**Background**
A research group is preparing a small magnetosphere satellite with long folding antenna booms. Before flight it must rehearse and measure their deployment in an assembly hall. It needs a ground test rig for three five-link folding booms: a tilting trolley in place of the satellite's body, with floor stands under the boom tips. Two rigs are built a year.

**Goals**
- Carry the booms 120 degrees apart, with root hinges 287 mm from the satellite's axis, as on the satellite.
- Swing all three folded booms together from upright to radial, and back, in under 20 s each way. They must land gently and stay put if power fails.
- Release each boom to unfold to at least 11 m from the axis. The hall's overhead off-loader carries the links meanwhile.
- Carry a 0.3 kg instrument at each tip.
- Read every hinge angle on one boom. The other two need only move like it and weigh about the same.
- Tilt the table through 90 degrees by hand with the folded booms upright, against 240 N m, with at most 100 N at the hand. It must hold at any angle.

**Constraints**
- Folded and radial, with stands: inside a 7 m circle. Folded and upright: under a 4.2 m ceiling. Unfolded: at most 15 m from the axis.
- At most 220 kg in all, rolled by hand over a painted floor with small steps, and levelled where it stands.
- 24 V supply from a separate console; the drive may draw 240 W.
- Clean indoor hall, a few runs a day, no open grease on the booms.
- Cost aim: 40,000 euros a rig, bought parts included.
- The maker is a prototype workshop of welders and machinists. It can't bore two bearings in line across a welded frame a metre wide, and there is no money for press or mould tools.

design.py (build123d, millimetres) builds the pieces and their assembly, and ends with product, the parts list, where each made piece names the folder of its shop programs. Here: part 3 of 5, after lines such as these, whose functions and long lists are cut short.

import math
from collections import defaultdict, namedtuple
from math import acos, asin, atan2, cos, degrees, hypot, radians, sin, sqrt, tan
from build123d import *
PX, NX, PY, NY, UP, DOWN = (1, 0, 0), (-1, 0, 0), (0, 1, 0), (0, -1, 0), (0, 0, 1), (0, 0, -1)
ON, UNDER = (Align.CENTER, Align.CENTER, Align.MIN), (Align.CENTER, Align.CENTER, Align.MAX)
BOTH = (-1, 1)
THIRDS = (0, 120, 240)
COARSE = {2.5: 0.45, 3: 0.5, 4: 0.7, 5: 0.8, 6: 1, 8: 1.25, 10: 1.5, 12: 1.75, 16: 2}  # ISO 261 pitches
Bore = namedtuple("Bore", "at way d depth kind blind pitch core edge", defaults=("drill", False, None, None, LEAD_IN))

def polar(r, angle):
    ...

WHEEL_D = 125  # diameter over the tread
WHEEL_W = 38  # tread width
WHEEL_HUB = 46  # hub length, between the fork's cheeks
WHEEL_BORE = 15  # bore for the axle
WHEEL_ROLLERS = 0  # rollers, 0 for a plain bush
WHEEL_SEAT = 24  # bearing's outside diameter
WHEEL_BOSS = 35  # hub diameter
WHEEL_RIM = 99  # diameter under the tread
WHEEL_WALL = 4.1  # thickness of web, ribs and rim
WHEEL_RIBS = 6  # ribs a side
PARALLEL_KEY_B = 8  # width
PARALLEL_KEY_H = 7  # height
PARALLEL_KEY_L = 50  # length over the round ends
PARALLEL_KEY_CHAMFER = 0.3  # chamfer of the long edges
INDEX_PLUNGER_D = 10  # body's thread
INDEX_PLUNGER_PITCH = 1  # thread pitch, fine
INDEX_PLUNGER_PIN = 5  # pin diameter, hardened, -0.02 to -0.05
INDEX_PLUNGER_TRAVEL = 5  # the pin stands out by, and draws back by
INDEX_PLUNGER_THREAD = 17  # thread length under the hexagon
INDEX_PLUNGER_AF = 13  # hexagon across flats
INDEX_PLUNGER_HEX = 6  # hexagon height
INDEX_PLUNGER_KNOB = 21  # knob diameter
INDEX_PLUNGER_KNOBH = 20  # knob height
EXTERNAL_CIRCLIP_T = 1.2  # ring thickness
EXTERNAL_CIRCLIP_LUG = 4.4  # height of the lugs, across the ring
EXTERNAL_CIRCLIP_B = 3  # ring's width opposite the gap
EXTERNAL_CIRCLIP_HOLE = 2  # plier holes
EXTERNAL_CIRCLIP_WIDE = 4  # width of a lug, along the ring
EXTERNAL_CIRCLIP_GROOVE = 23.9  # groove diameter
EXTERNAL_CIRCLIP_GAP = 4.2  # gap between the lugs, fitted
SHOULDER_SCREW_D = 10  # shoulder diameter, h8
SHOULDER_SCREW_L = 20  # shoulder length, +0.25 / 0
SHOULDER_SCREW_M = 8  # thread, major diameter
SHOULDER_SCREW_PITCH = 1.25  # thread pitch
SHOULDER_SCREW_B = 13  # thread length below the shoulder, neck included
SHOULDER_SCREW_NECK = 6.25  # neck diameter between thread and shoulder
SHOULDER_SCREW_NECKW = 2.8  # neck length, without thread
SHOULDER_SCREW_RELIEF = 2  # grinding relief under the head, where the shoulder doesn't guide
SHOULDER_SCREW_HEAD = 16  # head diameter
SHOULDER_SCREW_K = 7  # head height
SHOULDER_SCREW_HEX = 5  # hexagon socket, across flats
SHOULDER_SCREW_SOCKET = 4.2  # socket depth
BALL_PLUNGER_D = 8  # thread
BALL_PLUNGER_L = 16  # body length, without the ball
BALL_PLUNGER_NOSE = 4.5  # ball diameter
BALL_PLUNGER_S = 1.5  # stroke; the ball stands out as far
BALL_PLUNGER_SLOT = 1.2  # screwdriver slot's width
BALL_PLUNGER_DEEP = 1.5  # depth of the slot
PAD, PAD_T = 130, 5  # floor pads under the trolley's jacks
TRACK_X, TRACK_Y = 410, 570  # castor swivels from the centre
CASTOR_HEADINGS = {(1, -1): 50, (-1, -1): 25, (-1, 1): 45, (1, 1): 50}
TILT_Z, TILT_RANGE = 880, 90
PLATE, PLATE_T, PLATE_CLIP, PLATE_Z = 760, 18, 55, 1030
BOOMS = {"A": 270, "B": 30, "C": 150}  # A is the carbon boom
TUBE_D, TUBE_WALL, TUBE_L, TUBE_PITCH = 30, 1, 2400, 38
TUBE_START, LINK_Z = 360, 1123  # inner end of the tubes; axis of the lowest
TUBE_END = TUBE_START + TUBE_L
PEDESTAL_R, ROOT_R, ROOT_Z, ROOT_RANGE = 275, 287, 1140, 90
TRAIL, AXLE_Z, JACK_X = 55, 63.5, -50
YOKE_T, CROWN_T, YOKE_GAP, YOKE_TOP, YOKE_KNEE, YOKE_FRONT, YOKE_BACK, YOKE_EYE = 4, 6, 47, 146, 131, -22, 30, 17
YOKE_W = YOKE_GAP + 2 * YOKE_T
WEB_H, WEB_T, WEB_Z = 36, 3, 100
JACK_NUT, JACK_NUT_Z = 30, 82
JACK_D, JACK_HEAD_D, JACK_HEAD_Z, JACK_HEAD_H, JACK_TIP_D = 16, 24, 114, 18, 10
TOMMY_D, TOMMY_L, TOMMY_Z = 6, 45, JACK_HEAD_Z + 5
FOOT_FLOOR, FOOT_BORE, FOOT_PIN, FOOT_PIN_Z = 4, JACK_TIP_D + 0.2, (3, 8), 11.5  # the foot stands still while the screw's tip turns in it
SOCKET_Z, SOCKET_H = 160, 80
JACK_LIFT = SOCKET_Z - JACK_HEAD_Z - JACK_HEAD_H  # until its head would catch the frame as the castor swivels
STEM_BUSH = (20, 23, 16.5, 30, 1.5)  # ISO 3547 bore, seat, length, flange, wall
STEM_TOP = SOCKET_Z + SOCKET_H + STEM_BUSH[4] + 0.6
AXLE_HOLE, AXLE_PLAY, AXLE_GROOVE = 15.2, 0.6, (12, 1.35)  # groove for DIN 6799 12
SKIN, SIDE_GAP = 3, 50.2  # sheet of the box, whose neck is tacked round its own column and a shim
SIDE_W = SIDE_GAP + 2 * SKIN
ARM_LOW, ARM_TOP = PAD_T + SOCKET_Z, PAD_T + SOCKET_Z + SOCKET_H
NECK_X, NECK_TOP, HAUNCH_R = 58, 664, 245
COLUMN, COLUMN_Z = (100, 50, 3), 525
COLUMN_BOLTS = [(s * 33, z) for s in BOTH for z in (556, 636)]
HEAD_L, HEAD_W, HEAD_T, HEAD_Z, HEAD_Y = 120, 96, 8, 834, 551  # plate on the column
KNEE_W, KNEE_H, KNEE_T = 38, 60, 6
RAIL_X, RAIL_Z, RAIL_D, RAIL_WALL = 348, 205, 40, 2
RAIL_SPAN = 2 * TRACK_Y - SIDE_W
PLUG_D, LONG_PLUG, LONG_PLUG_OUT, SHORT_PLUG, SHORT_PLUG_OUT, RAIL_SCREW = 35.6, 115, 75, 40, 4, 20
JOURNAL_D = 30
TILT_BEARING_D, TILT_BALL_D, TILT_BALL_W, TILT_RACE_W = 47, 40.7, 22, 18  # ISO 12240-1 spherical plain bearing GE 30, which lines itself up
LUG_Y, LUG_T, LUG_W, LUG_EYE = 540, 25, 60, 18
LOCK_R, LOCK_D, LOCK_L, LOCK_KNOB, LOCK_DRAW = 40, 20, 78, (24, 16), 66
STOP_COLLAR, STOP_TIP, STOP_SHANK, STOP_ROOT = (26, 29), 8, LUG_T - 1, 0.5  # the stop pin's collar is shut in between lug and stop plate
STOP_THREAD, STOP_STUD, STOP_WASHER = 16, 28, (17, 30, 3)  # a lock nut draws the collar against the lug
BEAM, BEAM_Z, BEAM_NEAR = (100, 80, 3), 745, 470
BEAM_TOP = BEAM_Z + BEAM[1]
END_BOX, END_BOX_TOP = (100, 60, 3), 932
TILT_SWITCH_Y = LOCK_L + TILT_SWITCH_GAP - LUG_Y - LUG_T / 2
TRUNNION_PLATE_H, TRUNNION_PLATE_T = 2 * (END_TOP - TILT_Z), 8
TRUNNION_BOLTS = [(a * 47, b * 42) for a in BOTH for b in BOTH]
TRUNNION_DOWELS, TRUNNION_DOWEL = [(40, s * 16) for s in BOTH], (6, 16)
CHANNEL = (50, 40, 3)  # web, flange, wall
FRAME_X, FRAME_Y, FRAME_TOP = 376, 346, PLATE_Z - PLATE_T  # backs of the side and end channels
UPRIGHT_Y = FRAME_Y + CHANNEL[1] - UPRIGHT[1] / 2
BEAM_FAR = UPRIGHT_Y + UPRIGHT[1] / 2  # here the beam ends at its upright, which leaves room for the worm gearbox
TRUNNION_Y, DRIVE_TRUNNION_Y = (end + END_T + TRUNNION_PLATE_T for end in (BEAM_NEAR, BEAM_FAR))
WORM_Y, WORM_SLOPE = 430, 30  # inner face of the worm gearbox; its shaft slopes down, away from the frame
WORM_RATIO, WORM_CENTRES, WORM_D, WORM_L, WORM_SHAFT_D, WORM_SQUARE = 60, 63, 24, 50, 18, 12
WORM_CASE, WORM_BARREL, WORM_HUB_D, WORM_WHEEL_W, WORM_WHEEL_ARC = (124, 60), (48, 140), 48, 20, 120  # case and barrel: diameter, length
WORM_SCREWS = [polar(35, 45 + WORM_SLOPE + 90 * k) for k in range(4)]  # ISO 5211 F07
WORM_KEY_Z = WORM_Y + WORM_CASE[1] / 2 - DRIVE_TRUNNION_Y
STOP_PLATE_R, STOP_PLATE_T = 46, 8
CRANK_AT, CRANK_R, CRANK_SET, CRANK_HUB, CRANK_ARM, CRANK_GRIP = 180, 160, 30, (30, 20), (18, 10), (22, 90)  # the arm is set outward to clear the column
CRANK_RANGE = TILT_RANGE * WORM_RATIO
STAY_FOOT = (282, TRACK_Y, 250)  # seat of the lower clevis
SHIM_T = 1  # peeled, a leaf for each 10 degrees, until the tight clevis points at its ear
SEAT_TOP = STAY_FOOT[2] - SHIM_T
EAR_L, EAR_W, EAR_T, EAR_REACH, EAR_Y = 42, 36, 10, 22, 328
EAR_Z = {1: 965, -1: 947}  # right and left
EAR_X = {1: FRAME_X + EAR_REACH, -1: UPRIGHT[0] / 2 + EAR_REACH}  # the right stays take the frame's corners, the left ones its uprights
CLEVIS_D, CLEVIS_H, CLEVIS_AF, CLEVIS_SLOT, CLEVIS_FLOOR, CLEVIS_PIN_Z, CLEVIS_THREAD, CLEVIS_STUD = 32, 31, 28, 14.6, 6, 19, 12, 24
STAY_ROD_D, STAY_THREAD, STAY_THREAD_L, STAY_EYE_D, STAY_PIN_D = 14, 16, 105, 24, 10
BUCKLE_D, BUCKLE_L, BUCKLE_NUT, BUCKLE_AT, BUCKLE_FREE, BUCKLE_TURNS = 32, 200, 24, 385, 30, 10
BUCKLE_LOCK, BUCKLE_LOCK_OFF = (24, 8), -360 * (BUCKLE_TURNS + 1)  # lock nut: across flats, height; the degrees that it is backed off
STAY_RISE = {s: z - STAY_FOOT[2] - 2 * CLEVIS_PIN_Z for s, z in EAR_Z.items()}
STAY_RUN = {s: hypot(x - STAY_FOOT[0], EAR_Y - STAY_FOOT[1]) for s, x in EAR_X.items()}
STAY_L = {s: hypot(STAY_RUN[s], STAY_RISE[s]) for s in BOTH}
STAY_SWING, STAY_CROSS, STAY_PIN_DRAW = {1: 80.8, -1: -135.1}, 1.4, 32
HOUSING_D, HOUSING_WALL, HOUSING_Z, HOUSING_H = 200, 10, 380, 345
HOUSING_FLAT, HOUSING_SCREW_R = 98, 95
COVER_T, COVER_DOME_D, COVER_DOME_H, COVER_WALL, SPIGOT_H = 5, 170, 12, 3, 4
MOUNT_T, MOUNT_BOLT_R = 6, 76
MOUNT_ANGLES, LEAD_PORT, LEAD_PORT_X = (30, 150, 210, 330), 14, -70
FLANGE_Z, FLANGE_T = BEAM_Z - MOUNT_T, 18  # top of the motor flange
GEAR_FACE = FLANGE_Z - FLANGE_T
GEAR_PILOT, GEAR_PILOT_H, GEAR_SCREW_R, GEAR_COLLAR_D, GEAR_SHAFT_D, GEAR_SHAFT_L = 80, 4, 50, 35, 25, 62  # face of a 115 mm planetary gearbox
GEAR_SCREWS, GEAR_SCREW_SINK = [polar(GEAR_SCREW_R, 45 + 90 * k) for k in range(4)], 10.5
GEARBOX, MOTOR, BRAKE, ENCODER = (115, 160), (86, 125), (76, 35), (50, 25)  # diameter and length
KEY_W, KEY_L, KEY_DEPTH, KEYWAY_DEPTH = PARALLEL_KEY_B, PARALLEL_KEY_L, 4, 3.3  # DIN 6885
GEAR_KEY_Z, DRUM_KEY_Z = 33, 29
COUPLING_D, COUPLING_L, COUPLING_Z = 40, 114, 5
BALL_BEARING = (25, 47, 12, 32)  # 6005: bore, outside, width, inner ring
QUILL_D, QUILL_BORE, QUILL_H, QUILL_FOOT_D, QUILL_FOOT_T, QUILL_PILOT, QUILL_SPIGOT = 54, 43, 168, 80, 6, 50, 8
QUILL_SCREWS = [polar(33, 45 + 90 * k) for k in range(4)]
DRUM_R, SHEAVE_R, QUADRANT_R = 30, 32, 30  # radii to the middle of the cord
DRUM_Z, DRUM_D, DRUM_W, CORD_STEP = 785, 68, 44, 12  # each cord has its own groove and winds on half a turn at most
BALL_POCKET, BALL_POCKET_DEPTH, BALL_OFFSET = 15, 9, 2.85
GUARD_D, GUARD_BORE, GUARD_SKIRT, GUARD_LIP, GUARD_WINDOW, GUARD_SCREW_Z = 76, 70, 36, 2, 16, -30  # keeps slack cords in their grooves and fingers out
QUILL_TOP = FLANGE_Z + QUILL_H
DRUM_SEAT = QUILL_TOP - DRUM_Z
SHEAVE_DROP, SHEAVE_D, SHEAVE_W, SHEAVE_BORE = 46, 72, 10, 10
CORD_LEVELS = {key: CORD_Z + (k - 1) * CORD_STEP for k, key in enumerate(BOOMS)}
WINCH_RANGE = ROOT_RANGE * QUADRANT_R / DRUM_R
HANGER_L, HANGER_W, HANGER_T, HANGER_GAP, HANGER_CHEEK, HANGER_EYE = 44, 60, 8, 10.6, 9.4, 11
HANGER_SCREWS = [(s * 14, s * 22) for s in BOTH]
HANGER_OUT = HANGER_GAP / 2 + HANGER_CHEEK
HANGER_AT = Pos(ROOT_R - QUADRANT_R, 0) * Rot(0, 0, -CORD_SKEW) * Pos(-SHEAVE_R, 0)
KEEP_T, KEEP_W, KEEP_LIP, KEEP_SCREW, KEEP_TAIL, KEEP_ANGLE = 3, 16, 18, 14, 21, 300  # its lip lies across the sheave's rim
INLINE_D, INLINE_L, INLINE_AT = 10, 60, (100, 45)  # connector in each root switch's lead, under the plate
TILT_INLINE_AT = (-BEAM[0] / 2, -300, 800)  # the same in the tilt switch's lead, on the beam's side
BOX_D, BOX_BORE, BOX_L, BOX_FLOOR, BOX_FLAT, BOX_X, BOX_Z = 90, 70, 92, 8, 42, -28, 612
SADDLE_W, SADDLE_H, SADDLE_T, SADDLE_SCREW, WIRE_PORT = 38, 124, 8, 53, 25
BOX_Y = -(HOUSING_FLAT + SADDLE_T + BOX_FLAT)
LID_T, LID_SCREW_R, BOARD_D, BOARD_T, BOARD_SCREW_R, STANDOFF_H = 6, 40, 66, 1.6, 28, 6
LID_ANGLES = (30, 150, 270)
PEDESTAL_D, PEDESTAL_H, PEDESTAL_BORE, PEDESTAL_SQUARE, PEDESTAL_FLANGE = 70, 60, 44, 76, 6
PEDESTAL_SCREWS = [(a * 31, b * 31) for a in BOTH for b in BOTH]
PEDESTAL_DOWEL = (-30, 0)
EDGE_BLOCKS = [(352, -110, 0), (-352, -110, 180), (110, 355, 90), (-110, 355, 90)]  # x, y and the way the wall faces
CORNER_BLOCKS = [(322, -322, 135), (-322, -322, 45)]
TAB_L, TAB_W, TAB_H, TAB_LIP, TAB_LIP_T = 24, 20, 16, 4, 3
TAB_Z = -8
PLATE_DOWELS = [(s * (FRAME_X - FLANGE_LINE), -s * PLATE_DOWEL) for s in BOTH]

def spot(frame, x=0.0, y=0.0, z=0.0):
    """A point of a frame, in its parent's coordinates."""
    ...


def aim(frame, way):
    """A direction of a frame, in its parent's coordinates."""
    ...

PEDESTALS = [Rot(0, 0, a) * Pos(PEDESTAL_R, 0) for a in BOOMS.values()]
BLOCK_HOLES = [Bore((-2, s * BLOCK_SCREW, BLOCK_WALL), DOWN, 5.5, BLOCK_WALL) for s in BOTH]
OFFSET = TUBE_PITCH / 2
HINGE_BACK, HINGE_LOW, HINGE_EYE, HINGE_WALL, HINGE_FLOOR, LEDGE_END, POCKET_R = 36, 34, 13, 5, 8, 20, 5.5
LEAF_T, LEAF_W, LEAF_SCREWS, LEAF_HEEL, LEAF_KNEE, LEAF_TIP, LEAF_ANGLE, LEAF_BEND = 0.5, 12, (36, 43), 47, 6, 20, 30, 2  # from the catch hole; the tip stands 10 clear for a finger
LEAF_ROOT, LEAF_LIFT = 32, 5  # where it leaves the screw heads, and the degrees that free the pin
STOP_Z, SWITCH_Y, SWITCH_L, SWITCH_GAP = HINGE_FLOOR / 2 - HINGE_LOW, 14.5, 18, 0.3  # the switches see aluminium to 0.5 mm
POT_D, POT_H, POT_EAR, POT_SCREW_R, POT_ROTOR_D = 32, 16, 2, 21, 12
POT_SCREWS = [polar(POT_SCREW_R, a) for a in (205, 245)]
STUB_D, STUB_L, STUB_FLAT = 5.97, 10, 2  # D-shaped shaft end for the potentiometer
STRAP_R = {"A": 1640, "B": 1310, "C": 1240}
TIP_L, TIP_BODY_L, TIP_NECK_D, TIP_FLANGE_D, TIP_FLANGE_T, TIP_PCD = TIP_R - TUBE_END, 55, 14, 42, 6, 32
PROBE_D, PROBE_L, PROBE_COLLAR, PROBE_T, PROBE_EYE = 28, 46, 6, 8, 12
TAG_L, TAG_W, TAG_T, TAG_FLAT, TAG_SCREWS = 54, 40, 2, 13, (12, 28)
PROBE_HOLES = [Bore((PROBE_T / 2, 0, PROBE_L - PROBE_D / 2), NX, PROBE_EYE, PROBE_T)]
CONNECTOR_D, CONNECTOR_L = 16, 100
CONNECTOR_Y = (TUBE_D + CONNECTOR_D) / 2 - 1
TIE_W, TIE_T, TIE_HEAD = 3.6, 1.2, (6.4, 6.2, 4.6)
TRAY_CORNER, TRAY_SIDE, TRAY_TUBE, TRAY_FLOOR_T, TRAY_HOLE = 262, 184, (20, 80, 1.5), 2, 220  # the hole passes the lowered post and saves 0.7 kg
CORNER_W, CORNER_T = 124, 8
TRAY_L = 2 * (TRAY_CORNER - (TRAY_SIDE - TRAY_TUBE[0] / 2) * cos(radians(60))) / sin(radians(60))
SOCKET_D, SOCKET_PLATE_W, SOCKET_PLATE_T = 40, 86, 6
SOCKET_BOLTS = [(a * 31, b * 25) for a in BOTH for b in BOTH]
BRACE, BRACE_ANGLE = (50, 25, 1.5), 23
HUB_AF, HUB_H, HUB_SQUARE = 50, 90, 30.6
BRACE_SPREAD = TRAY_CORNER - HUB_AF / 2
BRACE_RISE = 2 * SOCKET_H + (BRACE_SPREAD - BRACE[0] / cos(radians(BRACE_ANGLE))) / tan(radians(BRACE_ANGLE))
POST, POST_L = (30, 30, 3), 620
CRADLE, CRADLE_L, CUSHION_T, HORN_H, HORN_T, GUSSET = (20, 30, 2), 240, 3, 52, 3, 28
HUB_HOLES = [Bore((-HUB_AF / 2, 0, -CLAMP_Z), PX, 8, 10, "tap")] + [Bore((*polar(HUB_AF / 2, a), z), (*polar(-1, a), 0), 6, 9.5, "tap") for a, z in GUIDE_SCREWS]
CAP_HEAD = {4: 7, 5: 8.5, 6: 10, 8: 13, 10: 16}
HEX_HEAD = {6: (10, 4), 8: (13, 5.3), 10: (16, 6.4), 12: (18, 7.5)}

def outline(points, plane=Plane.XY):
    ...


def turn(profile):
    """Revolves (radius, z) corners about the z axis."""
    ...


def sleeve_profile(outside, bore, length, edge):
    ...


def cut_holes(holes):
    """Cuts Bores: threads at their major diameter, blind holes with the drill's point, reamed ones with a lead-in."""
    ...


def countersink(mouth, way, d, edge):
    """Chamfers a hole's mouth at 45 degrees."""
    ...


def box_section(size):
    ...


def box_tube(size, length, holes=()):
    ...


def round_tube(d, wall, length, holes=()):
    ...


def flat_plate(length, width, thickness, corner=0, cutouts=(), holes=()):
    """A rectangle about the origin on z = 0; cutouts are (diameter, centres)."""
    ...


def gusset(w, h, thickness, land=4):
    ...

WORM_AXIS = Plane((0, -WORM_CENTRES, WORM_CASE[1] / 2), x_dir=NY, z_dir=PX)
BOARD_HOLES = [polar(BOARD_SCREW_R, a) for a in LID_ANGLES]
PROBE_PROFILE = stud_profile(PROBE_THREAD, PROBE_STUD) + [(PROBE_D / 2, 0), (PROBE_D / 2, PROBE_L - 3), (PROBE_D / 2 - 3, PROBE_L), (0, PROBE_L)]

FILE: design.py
def make_probe_lug():
    r = PROBE_D / 2
    with BuildPart() as probe:
        turn(PROBE_PROFILE)
        with Locations(*[(s * (PROBE_T / 2 + r), 0, PROBE_COLLAR) for s in BOTH]):
            Box(PROBE_D, 2 * PROBE_D, PROBE_L, align=ON, mode=Mode.SUBTRACT)
        cut_holes(PROBE_HOLES)
    return probe.part


TAG_EDGE = TAG_W / 2 - 6  # line of its screws
TAG_HOLES = [Bore((z - TIP_BODY_L / 2, -TAG_EDGE, TAG_T), DOWN, 3.4, TAG_T) for z in TAG_SCREWS] + [Bore((x, TAG_EDGE, TAG_T), DOWN, 3, TAG_T) for x in (-15, 0, 15)]


def make_tag_plate():
    return flat_plate(TAG_L, TAG_W, TAG_T, 3, holes=TAG_HOLES)


def make_potentiometer():
    with BuildPart() as pot:
        with BuildSketch():
            with BuildLine(mode=Mode.PRIVATE):
                ear = CenterArc((0, 0), POT_SCREW_R - 2, 205, 40)
            SlotArc(ear, 12)
            with Locations(*POT_SCREWS):
                Circle(1.6, mode=Mode.SUBTRACT)
        extrude(amount=POT_EAR)
        turn([(POT_ROTOR_D / 2 + 0.05, 0), (POT_D / 2, 0), (POT_D / 2, POT_H - 3), (POT_D / 2 - 3, POT_H), (0, POT_H), (0, STUB_L + 2), (POT_ROTOR_D / 2 + 0.05, STUB_L + 2)])
    return pot.part


def make_potentiometer_rotor():
    with BuildPart() as rotor:
        with BuildSketch(Plane.XY.offset(2)):
            Circle(POT_ROTOR_D / 2)
            Circle(3, mode=Mode.SUBTRACT)
            with Locations((STUB_FLAT, 0)):
                Rectangle(2, 6, align=(Align.MIN, Align.CENTER))
        extrude(amount=STUB_L - 0.1)
    return rotor.part


def make_latch_switch():
    with BuildPart() as switch:
        Cylinder(2, SWITCH_L, align=UNDER)
    return switch.part


def make_barrel_switch(d, length):
    """Its face lies on z = 0."""
    with BuildPart() as switch:
        Cylinder(d / 2, length, align=UNDER)
        chamfer(switch.edges().sort_by(Axis.Z)[-1], 0.5)
    return switch.part


def make_cable_tie(tube_d, cable_d, apart):
    """Drawn tight round a tube on the z axis and what lies beside it toward +x; its tail is cut off."""
    angle, (long, wide, high) = degrees(acos((tube_d - cable_d) / 2 / apart)), TIE_HEAD
    with BuildPart() as tie:
        with BuildSketch():
            for band, mode in ((TIE_T, Mode.ADD), (0, Mode.SUBTRACT)):
                with BuildLine():
                    large = CenterArc((0, 0), tube_d / 2 + band, angle, 360 - 2 * angle)
                    small = CenterArc((apart, 0), cable_d / 2 + band, -angle, 2 * angle)
                    Line(large @ 1, small @ 0)
                    Line(small @ 1, large @ 0)
                make_face(mode=mode)
        extrude(amount=TIE_W / 2, both=True)
        with Locations((apart + (cable_d + TIE_T) / 2, 0)):
            Box(high, long, wide, align=(Align.MIN, Align.CENTER, Align.CENTER))
    return tie.part


def make_harness_connector():
    """Lies along x beside a tube whose axis is the x axis, on a saddle."""
    with BuildPart() as connector:
        with BuildSketch(Plane.YZ):
            with Locations((CONNECTOR_Y, 0)):
                Circle(CONNECTOR_D / 2)
            Circle(TUBE_D / 2 + 0.05, mode=Mode.SUBTRACT)
        extrude(amount=CONNECTOR_L)
    return connector.part


# ================================================================ Tip stands
def make_tray_side():
    lean = TRAY_TUBE[0] * tan(radians(30))
    with BuildPart() as side:
        extrude(box_section(TRAY_TUBE), TRAY_L / 2 + lean, both=True)
        w, end = TRAY_TUBE[0], TRAY_L / 2
        extrude(outline([(-w, -end - lean), (w, lean - end), (w, end - lean), (-w, end + lean)], Plane.XZ.offset(-TRAY_TUBE[1])), 2 * TRAY_TUBE[1], NY, mode=Mode.INTERSECT)
    return side.part


CORNER_HOLES = [Bore((*at, CORNER_T), DOWN, 8, CORNER_T, "tap") for at in SOCKET_BOLTS]


def make_tray_corner():
    return flat_plate(CORNER_W, SOCKET_H, CORNER_T, holes=CORNER_HOLES)


def make_tray_floor():
    with BuildPart() as floor:
        with BuildSketch():
            Polygon(*[spot(Rot(0, 0, a), TRAY_CORNER + CORNER_T / 2, s * (CORNER_W / 2 - 8))[:2] for a in THIRDS for s in BOTH], align=None)
            RectangleRounded(TRAY_HOLE, TRAY_HOLE, 6, mode=Mode.SUBTRACT)
        extrude(amount=TRAY_FLOOR_T)
    return floor.part


def make_socket_plate():
    return flat_plate(SOCKET_PLATE_W, SOCKET_H - 6, SOCKET_PLATE_T, 5, [(9, SOCKET_BOLTS)])


def make_castor_socket():
    with BuildPart() as housing:
        turn(sleeve_profile(SOCKET_D, STEM_BUSH[1], SOCKET_H, 0.5))
        for z, way in ((0, UP), (SOCKET_H, DOWN)):
            countersink((0, 0, z), way, STEM_BUSH[1], STEM_BUSH[4])
    return housing.part


def make_brace():
    with BuildPart() as brace:  # each end has a level and an upright face when it leans at its angle
        extrude(box_section(BRACE), BRACE_RISE, both=True)
        Box(BRACE_SPREAD, 2 * BRACE[1], BRACE_RISE, rotation=(0, BRACE_ANGLE, 0), mode=Mode.INTERSECT)
    return brace.part


def make_stand_hub():
    with BuildPart() as hub:
        with BuildSketch():
            RegularPolygon(HUB_AF / 2, 6, major_radius=False, rotation=30)
            Rectangle(HUB_SQUARE, HUB_SQUARE, mode=Mode.SUBTRACT)
        extrude(amount=-HUB_H)
        cut_holes(HUB_HOLES)
    return hub.part


def make_post():
    return box_tube(POST, POST_L)


def make_cradle_bar():
    return box_tube(CRADLE, CRADLE_L)


def make_cradle_horn():
    return flat_plate(CRADLE[1], HORN_H, HORN_T, 3)


def make_cradle_gusset():
    return gusset(GUSSET, GUSSET, HORN_T)


def make_cushion():
    return flat_plate(CRADLE_L - 8, CRADLE[1] - 4, CUSHION_T, 1)


def make_floor_pad():
    return flat_plate(PAD, PAD, PAD_T, 2)


def make_tommy_screw(length):
    """M8, its tip on z = 0."""
    with BuildPart() as screw:
        turn([(0, 0), (3, 0), (4, 1), (4, length), (7, length), (7, length + 12), (0, length + 12)])
        with Locations((0, 0, length + 6)):
            Cylinder(2.5, 48, rotation=(90, 0, 0))
    return screw.part


# ================================================================ Standard parts
def socket(across, top, deep):
    with BuildSketch(Plane.XY.offset(top)) as key:
        RegularPolygon(across / 2, 6, major_radius=False)
    extrude(key.sketch, -deep, mode=Mode.SUBTRACT)


def shank(d, length):
    tip = min(0.12 * d, 0.6)
    return [(0, -length), (d / 2 - tip, -length), (d / 2, tip - length), (d / 2, 0)]


def make_cap_screw(d, length):
    with BuildPart() as screw:
        turn(shank(d, length) + [(CAP_HEAD[d] / 2, 0), (CAP_HEAD[d] / 2, d), (0, d)])
        socket(0.8 * d, d, 0.55 * d)
    return screw.part


def make_button_screw(length):
    with BuildPart() as screw:
        turn(shank(3, length) + [(2.85, 0), (2.85, 0.4), (1.3, 1.65), (0, 1.65)])
        socket(2, 1.65, 1)
    return screw.part


def make_set_screw(d, length):
    with BuildPart() as screw:
        turn(shank(d, length) + [(0, 0)])
        socket(d / 2, 0, 0.7 * d)
    return screw.part


def make_bolt(d, length):
    across, high = HEX_HEAD[d]
    with BuildPart() as bolt:
        turn(shank(d, length) + [(0, 0)])
        with BuildSketch():
            RegularPolygon(across / 2, 6, major_radius=False)
        extrude(amount=high)
    return bolt.part


def make_nut(d, across, high, insert=0):
    with BuildPart() as nut:
        with BuildSketch():
            RegularPolygon(across / 2, 6, major_radius=False)
        extrude(amount=high)
        if insert:
            Cylinder(0.44 * across, high + insert, align=ON)
        Hole(d / 2)
    return nut.part


def make_dowel(d, length):
    with BuildPart() as dowel:
        Cylinder(d / 2, length, align=ON)
        chamfer(dowel.edges().filter_by(GeomType.CIRCLE), 0.1 * d)
    return dowel.part


def make_clip(groove, outside, thickness, mouth):
    with BuildPart() as clip:
        with BuildSketch():
            Circle(outside / 2)
            Circle(groove / 2, mode=Mode.SUBTRACT)
            Rectangle(outside, mouth, align=(Align.MAX, Align.CENTER), mode=Mode.SUBTRACT)
        extrude(amount=thickness)
    return clip.part


def make_bush(size):
    """Its flange seats on z = 0, its body goes down."""
    bore, seat, length, flange, wall = size
    with BuildPart() as bush:
        turn([(bore / 2, wall - length), (seat / 2, wall - length), (seat / 2, 0), (flange / 2, 0), (flange / 2, wall), (bore / 2, wall)])
    return bush.part


def make_wheel_centre():
    inside = WHEEL_RIM / 2 - WHEEL_WALL
    with BuildPart() as centre:
        with Locations((0, 0, WHEEL_HUB / 2)):
            Cylinder(WHEEL_RIM / 2, WHEEL_W)
            Cylinder(inside, WHEEL_W, mode=Mode.SUBTRACT)
            Cylinder(inside + 0.1, WHEEL_WALL)  # web
            with PolarLocations((inside + WHEEL_BOSS / 2) / 2, WHEEL_RIBS):
                Box(inside - WHEEL_BOSS / 2 + 2, WHEEL_WALL * 0.8, WHEEL_W * 0.75)
            Cylinder(WHEEL_BOSS / 2, WHEEL_HUB)
            Cylinder(WHEEL_SEAT / 2, WHEEL_HUB, mode=Mode.SUBTRACT)
    return centre.part


def make_wheel_tread():
    with BuildPart() as tread:
        with Locations((0, 0, WHEEL_HUB / 2)):
            Cylinder(WHEEL_D / 2, WHEEL_W)
            fillet(tread.edges(), WHEEL_W * 0.16)
            Cylinder(WHEEL_RIM / 2, WHEEL_W, mode=Mode.SUBTRACT)
    return tread.part


def make_wheel_bearing():
    deep = 1.5 if WHEEL_ROLLERS else 0  # the rollers' ends show in a groove
    middle, r = (WHEEL_SEAT + WHEEL_BORE) / 4, (WHEEL_SEAT - WHEEL_BORE) / 4 - 0.6
    with BuildPart() as bearing:
        with Locations((0, 0, WHEEL_HUB / 2)):
            Cylinder(WHEEL_SEAT / 2, WHEEL_HUB)
            if WHEEL_ROLLERS:
                Cylinder(middle + r, WHEEL_HUB, mode=Mode.SUBTRACT)
                Cylinder(middle + r, WHEEL_HUB - 2 * deep)
                with PolarLocations(middle, WHEEL_ROLLERS):
                    Cylinder(r, WHEEL_HUB - 1)
            Cylinder(WHEEL_BORE / 2, WHEEL_HUB, mode=Mode.SUBTRACT)
    return bearing.part


def make_parallel_key_key():
    with BuildPart() as key:
        with BuildSketch():
            SlotOverall(PARALLEL_KEY_L, PARALLEL_KEY_B)
        extrude(amount=PARALLEL_KEY_H)
        chamfer(key.faces().sort_by(Axis.Z)[0].edges() + key.faces().sort_by(Axis.Z)[-1].edges(), PARALLEL_KEY_CHAMFER)
    return key.part


def make_index_plunger_body():
    with BuildPart() as body:
        Cylinder(INDEX_PLUNGER_D / 2, INDEX_PLUNGER_THREAD, align=(Align.CENTER, Align.CENTER, Align.MAX))
        chamfer(body.edges().group_by(Axis.Z)[0], 0.6 * INDEX_PLUNGER_PITCH)
        with BuildSketch():
            RegularPolygon(INDEX_PLUNGER_AF / 2, 6, major_radius=False)
        extrude(amount=INDEX_PLUNGER_HEX)
        Cylinder(INDEX_PLUNGER_PIN / 2 + 0.03, 4 * INDEX_PLUNGER_THREAD, mode=Mode.SUBTRACT)
    return body.part


def make_index_plunger_plunger():
    low, r = INDEX_PLUNGER_HEX + 0.3, INDEX_PLUNGER_KNOB / 2  # the knob's underside
    with BuildPart() as plunger:
        with Locations((0, 0, -INDEX_PLUNGER_THREAD - INDEX_PLUNGER_TRAVEL)):
            Cylinder(INDEX_PLUNGER_PIN / 2, INDEX_PLUNGER_THREAD + INDEX_PLUNGER_TRAVEL + low + 1, align=(Align.CENTER, Align.CENTER, Align.MIN))
        chamfer(plunger.edges().group_by(Axis.Z)[0], 0.08 * INDEX_PLUNGER_PIN)
        with BuildSketch(Plane.XZ):
            with BuildLine():
                neck = Spline((0.62 * r, low), (0.94 * r, low + 0.55 * INDEX_PLUNGER_KNOBH), tangents=((-0.1, 1), (1, 0.9)))
                rim = ThreePointArc(neck @ 1, (r, low + 0.65 * INDEX_PLUNGER_KNOBH), (0.93 * r, low + 0.76 * INDEX_PLUNGER_KNOBH))
                crown = Spline(rim @ 1, (0, low + INDEX_PLUNGER_KNOBH), tangents=((-0.6, 0.5), (-1, 0)))
                Polyline(crown @ 1, (0, low), neck @ 0)
            make_face()
        revolve(axis=Axis.Z)
    return plunger.part


def make_ball_plunger_body():
    r = BALL_PLUNGER_NOSE / 2
    with BuildPart() as body:
        Cylinder(BALL_PLUNGER_D / 2, BALL_PLUNGER_L, align=UNDER)
        chamfer(body.edges().filter_by(GeomType.CIRCLE), 0.08 * BALL_PLUNGER_D)
        Cylinder(r + 0.03, 0.6 * BALL_PLUNGER_L, align=UNDER, mode=Mode.SUBTRACT)  # room for ball and spring
        with Locations((0, 0, -BALL_PLUNGER_L)):
            Box(2 * BALL_PLUNGER_D, BALL_PLUNGER_SLOT, BALL_PLUNGER_DEEP, align=ON, mode=Mode.SUBTRACT)
    return body.part


def make_ball_plunger_ball():
    with BuildPart() as ball:
        with Locations((0, 0, BALL_PLUNGER_S - BALL_PLUNGER_NOSE / 2)):
            Sphere(BALL_PLUNGER_NOSE / 2)
    return ball.part


def make_external_circlip_ring():
    inner = EXTERNAL_CIRCLIP_GROOVE / 2  # it sits on the groove's floor
    across = EXTERNAL_CIRCLIP_GAP / 2 + EXTERNAL_CIRCLIP_WIDE / 2  # from the middle to a plier hole
    with BuildPart() as ring:
        with BuildSketch() as flat:
            with Locations((0, 0.2 * EXTERNAL_CIRCLIP_B)):
                Circle(inner + 0.8 * EXTERNAL_CIRCLIP_B)  # off centre: the ring thins towards its lugs
            with Locations((-across, -0.6 * inner), (across, -0.6 * inner)):
                Rectangle(EXTERNAL_CIRCLIP_WIDE, inner + EXTERNAL_CIRCLIP_LUG, align=(Align.CENTER, Align.MAX))
            Circle(inner + EXTERNAL_CIRCLIP_LUG, mode=Mode.INTERSECT)
            Circle(inner, mode=Mode.SUBTRACT)
            Rectangle(EXTERNAL_CIRCLIP_GAP, inner + 2 * EXTERNAL_CIRCLIP_LUG, align=(Align.CENTER, Align.MAX), mode=Mode.SUBTRACT)
            fillet(flat.vertices(), 0.15 * EXTERNAL_CIRCLIP_B)
            down = math.sqrt((inner + EXTERNAL_CIRCLIP_LUG - EXTERNAL_CIRCLIP_HOLE) ** 2 - across**2)
            with Locations((-across, -down), (across, -down)):
                Circle(EXTERNAL_CIRCLIP_HOLE / 2, mode=Mode.SUBTRACT)  # for the pliers
        extrude(amount=EXTERNAL_CIRCLIP_T)
    return ring.part


def make_shoulder_screw_screw():
    down = (Align.CENTER, Align.CENTER, Align.MAX)
    with BuildPart() as screw:
        with Locations((0, 0, SHOULDER_SCREW_L + SHOULDER_SCREW_K)):
            Cylinder(SHOULDER_SCREW_HEAD / 2, SHOULDER_SCREW_K, align=down)
        chamfer(screw.edges().group_by(Axis.Z)[-1], 0.04 * SHOULDER_SCREW_HEAD)
        with BuildSketch(Plane.XY.offset(SHOULDER_SCREW_L + SHOULDER_SCREW_K)):
            RegularPolygon(SHOULDER_SCREW_HEX / 2, 6, major_radius=False)
        extrude(amount=-SHOULDER_SCREW_SOCKET, mode=Mode.SUBTRACT)
        with Locations((0, 0, SHOULDER_SCREW_L)):
            Cylinder(0.47 * SHOULDER_SCREW_D, SHOULDER_SCREW_RELIEF, align=down)
        with Locations((0, 0, SHOULDER_SCREW_L - SHOULDER_SCREW_RELIEF)):
            Cylinder(SHOULDER_SCREW_D / 2, SHOULDER_SCREW_L - SHOULDER_SCREW_RELIEF, align=down)  # the ground shoulder
        chamfer(screw.edges().group_by(Axis.Z)[0], 0.03 * SHOULDER_SCREW_D)
        Cylinder(SHOULDER_SCREW_NECK / 2, SHOULDER_SCREW_NECKW, align=down)
        with Locations((0, 0, -SHOULDER_SCREW_NECKW)):
            Cylinder(SHOULDER_SCREW_M / 2, SHOULDER_SCREW_B - SHOULDER_SCREW_NECKW, align=down)  # the thread, at its major diameter
        chamfer(screw.edges().group_by(Axis.Z)[0], 0.6 * SHOULDER_SCREW_PITCH)
    return screw.part


def make_inner_ring():
    return round_tube(BALL_BEARING[3], (BALL_BEARING[3] - BALL_BEARING[0]) / 2, BALL_BEARING[2])


def make_outer_ring():
    return round_tube(BALL_BEARING[1], (BALL_BEARING[1] - BALL_BEARING[3]) / 2 - 0.05, BALL_BEARING[2])


# ================================================================ Where the copies go, what holds them, and in which order
PLACES, BODIES = defaultdict(list), defaultdict(list, trolley=[])
JOINS, JOINTS, STOPS, COUPLES, SPRINGS, LIMBS, FOLLOWERS, CABLES, TOOLS = ([] for _ in range(9))


def at(origin, z=UP, x=None):
    return Location(Plane(origin, x_dir=x, z_dir=z))


class Unit:
    """Copies that are put together in one frame: the rig, or a group that is built aside."""

    def __init__(self, name, frame=Location(), body="trolley"):
        self.name, self.frame, self.body, self.steps, self.copies = name, frame, body, [], []

    def point(self, *place):
        return [round(v, 3) for v in spot(self.frame, *place)]

    def way(self, way):
        return [round(v, 6) for v in aim(self.frame, way)]

    def within(self, place, body=None):
        """The same unit, seen from a frame inside it."""
        inner = Unit(self.name, self.frame * place, body or self.body)
        inner.steps, inner.copies = self.steps, self.copies
        return inner

    def copy(self, piece, place, body=None, **joins):
        PLACES[piece].append(self.frame * place)
        name = f"{piece}-{len(PLACES[piece])}"
        BODIES[body or self.body].append(name)
        self.copies.append(name)
        JOINS.extend([name, other, kind] for kind, others in joins.items() for other in ([others] if isinstance(others, str) else others))
        return name

    def put(self, names, way=None, travel=100, path=None):
        step = {"put": names}
        if path:
            step["path"] = [[round(v * Vector(move).length, 3) for v in aim(self.frame, move)] for move in path]
        elif self.steps and way:
            step |= {"from": self.way(way), "travel": travel}
        self.steps.append(step)

    def add(self, piece, place=Location(), way=None, travel=100, body=None, path=None, **joins):
        """One copy in a step of its own; it comes along its own z axis unless a way is given."""
        name = self.copy(piece, place, body, **joins)
        self.put([name], way or aim(place, UP), travel, path)
        return name

    def add_all(self, piece, places, way=None, travel=60, body=None, **joins):
        names = [self.copy(piece, place, body, **joins) for place in places]
        self.put(names, way or aim(places[0], UP), travel)
        return names

    def tie(self, piece, places, host):
        if places:
            self.steps.append({"put": [self.copy(piece, place, tie=host) for place in places], "in_place": "tied"})

    def fit(self, unit, way=None, travel=200, path=None, **more):
        first = not self.steps
        self.steps.append({"group": unit.name, "steps": unit.steps})
        self.put(["@" + unit.name], None if first else way, travel, path)
        self.steps[-1] |= more
        self.copies += unit.copies

    def joint(self, name, kind, on, moves, place, axis, span=None, **more):
        JOINTS.append({"name": name, "type": kind, "on": on, "moves": moves, "at": self.point(*place), "axis": self.way(axis), **({"range": span} if span else {}), **more})

    def via(self, place, way, body=None):
        return [body or self.body, self.point(*place), self.way(way)]

    def run(self, places, first=None, last=None, body=None):
        """Points of a cable, each headed from the one before to the one after."""
        ways = [Vector(places[min(k + 1, len(places) - 1)]) - Vector(places[max(k - 1, 0)]) for k in range(len(places))]
        return [self.via(p, tuple(w), body) for p, w in zip(places, [first or ways[0], *ways[1:-1], last or ways[-1]])]


def turns(d, travel):
    """The range of a coarse screw, in degrees."""
    return [0, round(360 * travel / COARSE[d])]


def stop(joint, value, *between):
    STOPS.append({"joint": joint, "at": value, "between": list(between)})


def cable(d, finish, through):
    CABLES.append({"d": d, "finish": finish, "through": through})


def backward(through):
    return [[body, place, [-v for v in way]] for body, place, way in reversed(through)]


def fit_castor(host, place, colour, housing):
    n = len(PLACES["Jack screw"]) + 1
    swivel, wheel, jack, foot = f"castor {n}", f"wheel {n}", f"jack {n}", f"foot {n}"
    seat = host.within(place)
    for z, way in ((SOCKET_Z + SOCKET_H, UP), (SOCKET_Z, DOWN)):
        seat.add("Stem bush", at((0, 0, z), way), travel=40, press=housing)
    castor = Unit(swivel, seat.frame, swivel)
    crown = castor.add(f"{colour} castor crown", Pos((YOKE_BACK + YOKE_FRONT) / 2, 0, YOKE_TOP - CROWN_T))
    castor.add(f"{colour} castor stem", weld=crown)
    yoke = [castor.add(f"{colour} castor cheek", at((0, (s * (YOKE_GAP + YOKE_T) + YOKE_T) / 2, 0), NY, PX), (0, s, 0), weld=crown) for s in BOTH]
    castor.add(f"{colour} castor web", at((YOKE_FRONT, 0, WEB_Z + WEB_H / 2), PX, PY), NX, weld=yoke)
    castor.add(f"{colour} jack nut", Pos(JACK_X, 0, JACK_NUT_Z), NX, weld=yoke)
    screw = castor.add("Jack screw", Pos(JACK_X, 0), travel=260, body=jack)
    castor.add("Tommy bar", at((JACK_X, -TOMMY_L / 2, TOMMY_Z), PY), body=jack, press=screw)
    disc = castor.add("Yellow jack foot" if colour == "Yellow" else "Jack foot", Pos(JACK_X, 0), DOWN, 40, foot)
    castor.add("Foot pin", at((JACK_X + JACK_HEAD_D / 2 - FOOT_PIN[1], 0, FOOT_PIN_Z), PX), travel=30, body=foot, press=disc)
    hub = at((TRAIL, -WHEEL_HUB / 2, AXLE_Z), PY)
    castor.put([castor.copy(piece, hub, wheel) for piece in ("Wheel centre", "Wheel tread", "Wheel bearing")], DOWN, 140)
    castor.add("Wheel axle", at((TRAIL, YOKE_W / 2, AXLE_Z), PY))
    castor.add("Axle clip", at((TRAIL, -YOKE_W / 2 - AXLE_PLAY - 0.02, AXLE_Z), NY, PX), PX)
    seat.fit(castor, DOWN, 120)
    seat.add(f"{colour} castor cap", Pos(0, 0, STEM_TOP), travel=40, body=swivel)
    seat.joint(f"swivel {n}", "hinge", host.body, swivel, (0, 0, SOCKET_Z), UP)
    seat.joint(wheel, "hinge", swivel, wheel, (TRAIL, 0, AXLE_Z), PY)
    seat.joint(jack, "screw", swivel, jack, (JACK_X, 0, JACK_NUT_Z), UP, turns(JACK_D, JACK_LIFT), pitch=COARSE[JACK_D])  # it also goes 17 mm down, lifting its corner
    seat.joint(foot, "hinge", jack, foot, (JACK_X, 0, FOOT_PIN_Z), UP)


def side_frame(side):
    """One arched frame with its castors and column; in its own frame the outside is -y."""
    frame = Unit(f"side frame {'near' if side < 0 else 'far'}", Rot(0, 0, 90 + 90 * side) * Pos(0, -TRACK_Y))
    inner = frame.add("Inner cheek", at((0, SIDE_W / 2, 0), NY, PX))
    uppers = [frame.add("Upper strip", Rot(0, 0, a), NY, weld=inner) for a in (0, 180)]
    lower = frame.add("Lower strip", way=NY, weld=inner)
    frame.add_all("Rail spacer", [at((s * RAIL_X, SIDE_GAP / 2, RAIL_Z), NY) for s in BOTH], weld=inner)
    for s, strip in zip((1, -1), uppers):
        frame.add("Stay seat", Pos(s * STAY_FOOT[0], 0, SEAT_TOP), weld=strip)
    outer = frame.add("Side cheek", at((0, -SIDE_GAP / 2, 0), NY, PX), weld=[*uppers, lower])
    frame.add_all("Rail pad", [at((s * RAIL_X, -SIDE_W / 2, RAIL_Z), NY, PX) for s in BOTH], weld=outer)
    frame.add("Neck rim", Pos(0, 0, NECK_TOP), weld=[inner, outer])
    bosses = [frame.add("Castor boss", Rot(0, 0, a) * Pos(TRACK_X, 0, ARM_LOW), (*polar(1, a), 0), weld=[inner, outer]) for a in (0, 180)]
    for s, boss in zip((1, -1), bosses):
        heading = CASTOR_HEADINGS[-s * side, side] - 90 - 90 * side
        fit_castor(frame, Pos(s * TRACK_X, 0, PAD_T) * Rot(0, 0, heading), "Yellow", boss)
    column = Unit(f"column of {frame.name}", frame.frame)
    tube = column.add("Column", Pos(0, 0, COLUMN_Z))
    column.add_all("Column sleeve", [at((x, COLUMN[1] / 2, z), NY) for x, z in COLUMN_BOLTS])
    head = column.add("Column head", Pos(0, TRACK_Y - HEAD_Y, HEAD_Z), weld=tube)
    column.add("Column knee", at((-KNEE_T / 2, COLUMN[1] / 2, HEAD_Z), PX, PY), PY, weld=[tube, head])
    frame.fit(column, UP)
    frame.add_all("Column bolt", [at((x, -SIDE_W / 2, z), NY) for x, z in COLUMN_BOLTS], travel=100)
    frame.add_all("Column nut", [at((x, SIDE_W / 2, z), PY) for x, z in COLUMN_BOLTS])
    return frame


def trolley():
    base = Unit("trolley")
    base.fit(side_frame(-1))
    for s in BOTH:
        rail = Unit(f"rail {'left' if s < 0 else 'right'}", at((s * RAIL_X, -RAIL_SPAN / 2, RAIL_Z), PY, UP))
        tube = rail.add("Rail", Pos(0, 0, LONG_PLUG_OUT))
        rail.add("Short plug", at((0, 0, RAIL_SPAN), DOWN), UP, weld=tube)
        rail.add("Long plug", way=DOWN)
        rail.add("Bolt M8", at((RAIL_D / 2, 0, LONG_PLUG_OUT + RAIL_SCREW), PX))
        base.fit(rail, PY)
        base.add("Rail bolt", at((s * RAIL_X, -TRACK_Y - SIDE_W / 2 - SKIN, RAIL_Z), NY), travel=150)
    base.fit(side_frame(1), PY)
    base.add_all("Rail bolt", [at((s * RAIL_X, TRACK_Y + SIDE_W / 2 + SKIN, RAIL_Z), PY) for s in BOTH], travel=150)
    return base


BOX_AT = at((BOX_X, BOX_Y, BOX_Z), PX, DOWN)
BOARD_Z = BOX_L - SPIGOT_H - STANDOFF_H  # in the terminal box
BOARD_AT = at((0, 0, BOARD_Z), DOWN, NX)


def winch():
    drive = Unit("winch drive", body="cradle")
    face, cans, z = Pos(0, 0, GEAR_FACE), [], GEAR_FACE - GEARBOX[1]
    for piece, size in (("Winch motor", MOTOR), ("Winch brake", BRAKE), ("Winch encoder", ENCODER)):
        cans.append(drive.copy(piece, Pos(0, 0, z)))
        z -= size[1]
    drive.put([drive.copy("Winch gearbox", face), drive.copy("Winch output", face, "drum"), *cans])
    drive.add("Key", face * at((GEAR_SHAFT_D / 2 - KEY_DEPTH, 0, GEAR_KEY_Z), PX, UP), body="drum")
    drive.add("Coupling", face * Pos(0, 0, COUPLING_Z), body="drum")
    drive.add("Set screw M5", at((-GEAR_SHAFT_D / 2 - 8, 0, GEAR_FACE + GEAR_KEY_Z), NX), body="drum")
    flange = drive.add("Motor flange", Pos(0, 0, FLANGE_Z), travel=140)
    drive.add("Lead liner", Pos(LEAD_PORT_X, 0, GEAR_FACE - 1), travel=40, glue=flange)
    drive.add_all("Gearbox screw", [Pos(*p, FLANGE_Z - GEAR_SCREW_SINK) for p in GEAR_SCREWS], travel=150)
    quill = drive.add("Quill", Pos(0, 0, FLANGE_Z), travel=130)
    drive.add_all("Screw M6x16", [Pos(*p, FLANGE_Z + QUILL_FOOT_T) for p in QUILL_SCREWS], travel=240)
    drive.add("Drum guard", Pos(0, 0, QUILL_TOP))
    drive.add("Set screw M5", at((QUILL_D / 2 + 8, 0, QUILL_TOP + GUARD_SCREW_Z), PX))
    drum = Unit("drum", Pos(0, 0, DRUM_Z), "drum")
    shaft = drum.add("Drum shaft")
    for k in (1, 2):
        seat = Pos(0, 0, DRUM_SEAT - k * BALL_BEARING[2])
        drum.put([drum.copy("Bearing inner ring", seat, press=shaft), drum.copy("Bearing outer ring", seat, "cradle", press=quill)], DOWN, 200)
    drum.add("Drum circlip", Pos(0, 0, DRUM_SEAT - 2 * BALL_BEARING[2] - 1.25), DOWN, 150)
    drum.add("Key", at((GEAR_SHAFT_D / 2 - KEY_DEPTH, 0, DRUM_KEY_Z), PX, UP))
    for key, angle in BOOMS.items():
        drum.within(Rot(0, 0, angle)).add("Cord stop", at((0.5 - DRUM_R, BALL_OFFSET, CORD_LEVELS[key] - DRUM_Z), NY), NX, 30)
    drive.fit(drum, UP)
    drive.add("Set screw M5", at((-GEAR_SHAFT_D / 2 - 8, 0, DRUM_Z + DRUM_KEY_Z), NX), body="drum")
    drive.joint("winch", "hinge", "cradle", "drum", (0, 0, DRUM_Z + DRUM_SEAT), UP, [0, WINCH_RANGE])
    return drive

def fit_winch_housing(unit):
    """The housing goes on open; the leads come out at its port into the open box, and are plugged in before the lid is shut."""
    unit.add("Winch housing", Pos(0, 0, HOUSING_Z), DOWN, 380)
    unit.add_all("Screw M5x30", [Pos(*polar(HOUSING_SCREW_R, a), BEAM_Z) for a in MOUNT_ANGLES])
    box = Unit("terminal box", BOX_AT, "cradle")
    cup = box.add("Terminal box")
    box.add("Box saddle", at((0, BOX_FLAT, -BOX_X), PY, UP), weld=cup)
    box.add("Port liner", at((0, BOX_BORE / 2 - 3, -BOX_X), PY), travel=40, glue=cup)
    box.add("Cable gland", at((0, 0, 0), DOWN))
    unit.fit(box, NY, 60)
    unit.add_all("Screw M5x16", [at((0, -HOUSING_FLAT - SADDLE_T, BOX_Z + s * SADDLE_SCREW), NY) for s in BOTH], travel=120)
    lid = Unit("lid with board", BOX_AT, "cradle")
    lid.add("Box lid", Pos(0, 0, BOX_L))
    lid.add_all("Standoff", [at((*p, BOX_L - SPIGOT_H), DOWN) for p in BOARD_HOLES])
    lid.add("Terminal board", BOARD_AT)
    lid.add_all("Button screw", [at((*p, BOARD_Z - BOARD_T), DOWN) for p in BOARD_HOLES])
    mouth = unit.within(BOX_AT)
    mouth.fit(lid, UP, 60)
    mouth.add_all("Screw M4x12", [Pos(*polar(LID_SCREW_R, a), BOX_L + LID_T) for a in LID_ANGLES])
    unit.add("Winch cover", Pos(0, 0, HOUSING_Z), DOWN)
    unit.add_all("Screw M5x16", [at((*polar(HOUSING_SCREW_R, a), HOUSING_Z - COVER_T), DOWN) for a in MOUNT_ANGLES])


def fit_worm_gearbox(half):
    """It rides on the far trunnion, and its quadrant's stops limit the tilt."""
    face = half.frame * at((0, -WORM_Y, TILT_Z), NY, PX)
    gear, sloped = Unit("worm gearbox", face), Rot(0, 0, -WORM_SLOPE)
    shaft = gear.within(sloped * Location(WORM_AXIS), "tilt crank")
    case, wheel, worm = gear.copy("Tilt gearbox", sloped), gear.copy("Tilt wheel", sloped, "cradle"), shaft.copy("Tilt worm", Location())
    gear.put([case, wheel, worm, shaft.copy("Tilt crank", Pos(0, 0, CRANK_AT))])
    gear.add("Stop plate", Pos(0, 0, WORM_CASE[1]))
    gear.add_all("Bolt M8x20", [sloped * Pos(*p, WORM_CASE[1] + STOP_PLATE_T) for p in WORM_SCREWS])
    half.fit(gear, NY, 150)
    half.add("Trunnion spacer", at((0, -WORM_Y - WORM_CASE[1], TILT_Z), NY))
    # With the packs upright the cradle is top-heavy, 240 N m when turned over. The worm holds that at every angle, and the crank asks 240 / (60 x 0.35 x 0.16) = 71 N
    ready = {"winch": WINCH_RANGE} | STOWED | UNLOCKED
    gear.joint("tilt", "hinge", "trolley", "cradle", (0, 0, -WORM_Y), UP, [0, TILT_RANGE], after=ready, holds_by=[worm, wheel])
    shaft.joint("tilt crank", "hinge", "trolley", "tilt crank", (0, 0, 0), UP, [0, CRANK_RANGE], after=ready, holds_by=[worm, case])
    COUPLES.append({"follows": "tilt", "drive": "tilt crank", "ratio": 1 / WORM_RATIO, "between": [wheel, worm], "unit": True})
    for end in (0, TILT_RANGE):
        stop("tilt", end, wheel, case)


def cradle():
    unit = Unit("cradle", body="cradle")
    beam = unit.add("Cradle beam", at((0, 0, BEAM_Z + BEAM[1] / 2), NY, PX))
    unit.add("Winch mount", Pos(0, 0, FLANGE_Z), DOWN, weld=beam)
    halves = [unit.within(Rot(0, 0, a)) for a in (0, 180)]
    uprights, faces, ends = [], [], []
    box = unit.add("End box", Pos(0, END_BOX[1] / 2 - BEAM_NEAR, BEAM_TOP), travel=200, weld=beam)
    unit.add("End box lid", Pos(0, END_BOX[1] / 2 - BEAM_NEAR, END_BOX_TOP), weld=box)
    for half, reach in zip(halves, (BEAM_NEAR, BEAM_FAR)):
        uprights.append(half.add("Upright", Pos(0, -UPRIGHT_Y, BEAM_TOP), travel=200, weld=beam))
        faces.append(half.add("Cradle end", at((0, -reach, TILT_Z), NY, PX), weld=[beam, box if reach == BEAM_NEAR else uprights[-1]]))
        ends.append(half.add("End channel", at((0, -FRAME_Y, FRAME_TOP - CHANNEL[0] / 2), PX, UP), UP, weld=uprights[-1]))
    sides = [half.add("Side channel", at((FRAME_X, 0, FRAME_TOP - CHANNEL[0] / 2), NY, UP), PX, weld=ends) for half in halves]
    for s, upright in zip(BOTH, uprights):
        unit.add("Stay ear", Pos(EAR_X[1], s * EAR_Y, EAR_Z[1]), PX, weld=sides[0])
        unit.add("Stay ear", at((-EAR_X[-1], s * EAR_Y, EAR_Z[-1]), UP, NX), NX, weld=upright)
    unit.fit(winch(), DOWN, 260)
    unit.add_all("Bolt M8", [Pos(*polar(MOUNT_BOLT_R, a), BEAM_Z) for a in MOUNT_ANGLES])
    fit_winch_housing(unit)
    unit.add("Tilt switch", at((0, TILT_SWITCH_Y, TILT_Z + LOCK_R), NY))
    unit.add("Tilt switch nut", at((0, END_BOX[1] - BEAM_NEAR, TILT_Z + LOCK_R), PY), path=[(0, 12, 0), (80, 0, 0)])
    unit.add("Switch connector", at(TILT_INLINE_AT, PX, PY), NX, glue=beam)
    for half, face, name, piece, y in zip(halves, faces, ("near", "far"), ("Trunnion", "Drive trunnion"), (TRUNNION_Y, DRIVE_TRUNNION_Y)):
        half.add_all("Trunnion dowel", [at((x, TRUNNION_DOWEL[1] + 1 - y, TILT_Z + z), NY) for x, z in TRUNNION_DOWELS], press=face)
        trunnion = Unit(f"{name} trunnion", half.frame * at((0, -y, TILT_Z), NY, PX), "cradle")
        plate = trunnion.add("Trunnion plate", Pos(0, 0, -TRUNNION_PLATE_T))
        journal = trunnion.add(piece, weld=plate)
        half.fit(trunnion, NY, 60)
        half.add_all("Bolt M8", [at((x, -y, TILT_Z + z), NY) for x, z in TRUNNION_BOLTS], travel=180)
        bearing = Unit(f"{name} bearing", half.frame)
        shoe = bearing.add("Bearing shoe", Pos(0, -LUG_Y, HEAD_Z + HEAD_T))
        eye = bearing.add("Bearing lug", at((0, LUG_T / 2 - LUG_Y, TILT_Z), NY, PX), UP, weld=shoe)
        centre = at((0, (LUG_T - TILT_BALL_W) / 2 - LUG_Y, TILT_Z), PY)
        bearing.put([bearing.copy("Tilt bearing race", centre, press=eye), bearing.copy("Tilt bearing ball", centre, "cradle", glue=journal)], PY)  # the journal takes retaining compound
        if name == "far":
            half.add("Key", at((JOURNAL_D / 2 - KEY_DEPTH, -y - WORM_KEY_Z, TILT_Z), PX, PY))
            fit_worm_gearbox(half)
            bearing.add("Stop pin", at((0, LUG_T / 2 - LUG_Y - STOP_SHANK, TILT_Z + LOCK_R), PY))
            outside = at((0, -LUG_T / 2 - LUG_Y, TILT_Z + LOCK_R), NY)
            bearing.add("Stop pin washer", outside)
            bearing.add("Stop pin nut", outside * Pos(0, 0, STOP_WASHER[2]))
        half.fit(bearing, NY, 100)
    return unit


def fit_stay(rig, number, sx, sy):
    """Unpinned at the top, a right stay folds down onto the rail; a left one is wound shorter and folds outward."""
    name, release, buckle, eye, lock = (f"{word} {number}" for word in ("stay", "stay pin", "turnbuckle", "stay eye", "stay lock"))
    heading = degrees(atan2(sy * (EAR_Y - STAY_FOOT[1]), sx * (EAR_X[sx] - STAY_FOOT[0])))
    stay = rig.within(Pos(sx * STAY_FOOT[0], sy * STAY_FOOT[1], STAY_FOOT[2]) * Rot(0, 0, heading))
    out, run, top = -sy, STAY_RUN[sx], EAR_Z[sx] - STAY_FOOT[2]
    stay.add("Clevis shim", Pos(0, 0, -SHIM_T), travel=60)
    lower = stay.add("Clevis", travel=60)
    upper = stay.add("Clevis", at((run, 0, top), DOWN, PX), travel=60, body="cradle")
    stay.add("Clevis nut", Pos(run, 0, top + EAR_T), body="cradle")
    axis, middle = stay.within(Pos(0, 0, CLEVIS_PIN_Z) * Rot(0, degrees(atan2(run, STAY_RISE[sx])), 0)), BUCKLE_AT + (STAY_L[sx] - STAY_L[1]) / 2
    rod, nut, head = axis.copy("Lower stay rod", Location(), name), axis.copy("Turnbuckle", Pos(0, 0, middle), buckle), axis.copy("Upper stay rod", Pos(0, 0, STAY_L[sx]) * Rot(0, 180, 0), eye)
    whole = [rod, nut, head, axis.copy("Buckle lock nut", Pos(0, 0, middle + BUCKLE_L / 2), lock)]
    if sx > 0:
        stay.steps.append({"put": whole, "turn": {"at": stay.point(0, 0, CLEVIS_PIN_Z), "axis": stay.way(PY), "angle": 20}, "from": UP, "travel": 40})
    else:
        stay.put(whole, NX, 40)
    stay.add("Stay bolt", at((0, -out * CLEVIS_AF / 2, CLEVIS_PIN_Z), (0, -out, 0)), travel=50)
    stay.add("Stay nut", at((0, out * CLEVIS_AF / 2, CLEVIS_PIN_Z), (0, out, 0)), travel=25)
    seat = (run, out * CLEVIS_AF / 2, top - CLEVIS_PIN_Z)
    pin = stay.add("Stay pin", at(seat, (0, out, 0)), travel=60, body=release)
    stay.joint(release, "slide", "cradle", release, seat, (0, out, 0), [0, STAY_PIN_DRAW], comes_out=True)  # once drawn it is laid aside
    unpinned, lead = {release: STAY_PIN_DRAW}, COARSE[STAY_THREAD]
    swung = unpinned | {lock: BUCKLE_LOCK_OFF, name: STAY_SWING[sx] / 4}
    stay.joint(name, "hinge", "trolley", name, (0, 0, CLEVIS_PIN_Z), PY, sorted([0, STAY_SWING[sx]]), after=unpinned | ({lock: BUCKLE_LOCK_OFF, buckle: 360 * BUCKLE_TURNS, eye: -360 * BUCKLE_TURNS} if sx < 0 else {}), holds_by=[upper, pin])
    stop(name, STAY_SWING[sx], rod, "Rail-2" if sx > 0 else lower)
    axis.joint(buckle, "screw", name, buckle, (0, 0, middle), DOWN, [0, 360 * BUCKLE_TURNS], pitch=lead, after=swung)
    axis.joint(eye, "screw", buckle, eye, (0, 0, middle), DOWN, [-360 * BUCKLE_TURNS, 0], pitch=-lead, after=swung)
    axis.joint(lock, "screw", eye, lock, (0, 0, middle + BUCKLE_L / 2), UP, [BUCKLE_LOCK_OFF, 0], pitch=-lead)


def hub_plate():
    unit = Unit("hub plate", Pos(0, 0, PLATE_Z), "cradle")
    plate = unit.add("Hub plate")
    unit.add_all("Plate dowel", [at((*p, 12 - PLATE_T), DOWN) for p in PLATE_DOWELS], press=plate)
    for key, angle in BOOMS.items():
        under, sheave = unit.within(Rot(0, 0, angle) * HANGER_AT * Pos(0, 0, -PLATE_T)), f"sheave {key}"
        under.add("Sheave hanger", way=DOWN)
        under.add_all("Screw M6x16", [at((*p, -HANGER_T), DOWN) for p in HANGER_SCREWS], travel=80)
        under.add("Sheave", at((0, 0, -SHEAVE_DROP), PY), DOWN, body=sheave)
        under.add("Sheave pin", at((0, HANGER_GAP / 2, -SHEAVE_DROP), NY), travel=60)
        u, v = polar(1, KEEP_ANGLE)
        keeper = at((0, HANGER_OUT + KEEP_T, -SHEAVE_DROP), NY, (u, 0, v))
        under.add("Cord keeper", keeper, PY, 60)
        under.add("Screw M4x12", at(spot(keeper, -KEEP_SCREW), PY), travel=60)
        unit.add("Switch connector", Rot(0, 0, angle) * Pos(*INLINE_AT, -PLATE_T), DOWN, glue=plate)
        under.joint(sheave, "hinge", "cradle", sheave, (0, 0, -SHEAVE_DROP), PY)
    for place in PEDESTALS:
        unit.add("Pedestal dowel", place * Pos(*PEDESTAL_DOWEL, -8), press=plate)
        unit.add("Pedestal", place)
        unit.add_all("Screw M6x16", [place * Pos(*p, PEDESTAL_FLANGE) for p in PEDESTAL_SCREWS], travel=90)
    for piece, places in (("Edge block", EDGE_BLOCKS), ("Corner block", CORNER_BLOCKS)):
        for x, y, angle in places:
            block = unit.within(Pos(x, y) * Rot(0, 0, angle))
            block.add(piece)
            block.add_all("Screw M5x16", [Pos(hole.at) for hole in BLOCK_HOLES], travel=90)
    for angle in range(0, 360, 90):
        edge = unit.within(Rot(0, 0, angle) * Pos(PLATE / 2, 0))
        edge.add("Edge tab", way=PX)
        edge.add("Screw M6x35", at((TAB_L, 0, TAB_Z), PX))
    return unit


def link_z(k):
    return LINK_Z + (k - 1) * TUBE_PITCH


def fold_at(k):
    """The hinge between links k and k + 1, in a boom's frame: odd ones lie at the outer end."""
    z = link_z(k) + OFFSET
    return Pos(TUBE_END + HINGE_BACK, 0, z) if k % 2 else Pos(TUBE_START - HINGE_BACK, 0, z) * Rot(0, 0, 180)


ROOT_AT, OVER = Pos(ROOT_R, 0, ROOT_Z), Rot(180, 0, 0)


def fit_leaf(unit, place, name):
    latch = unit.within(place)
    leaf = latch.add("Latch leaf", travel=30)
    latch.add_all("Button screw", [Pos(-x, 0, LEAF_T) for x in LEAF_SCREWS], travel=30)
    LIMBS.append({"name": name, "of": leaf, "box": [[-LEAF_ROOT, -LEAF_W, -1], [LEAF_ROOT, LEAF_W, LEAF_TIP]], "at": latch.point(-LEAF_ROOT, 0, LEAF_T / 2), "axis": latch.way(NY), "range": [0, LEAF_LIFT]})


def fit_potentiometer(unit, width, turning, flat=PX):
    """On that end of a hinge's shaft which faces the rig's +x; the unit's frame has the tapped holes toward -x and -z."""
    side = 1 if unit.way(PY)[0] > 0 else -1
    place = at((0, side * width / 2, 0), (0, side, 0), UP if side > 0 else PX)
    unit.put([unit.copy("Potentiometer", place), unit.copy("Potentiometer rotor", at(place.position, (0, side, 0), flat), turning)], (0, side, 0), 40)
    unit.add_all("Button screw", [place * Pos(*p, POT_EAR) for p in POT_SCREWS], travel=40)


def hold_at(key):
    """The release collar's face, in a boom's frame: z points outward, x to the strap's side."""
    return at((STRAP_R[key], 0, LINK_Z), PX, NY if key == "C" else PY)
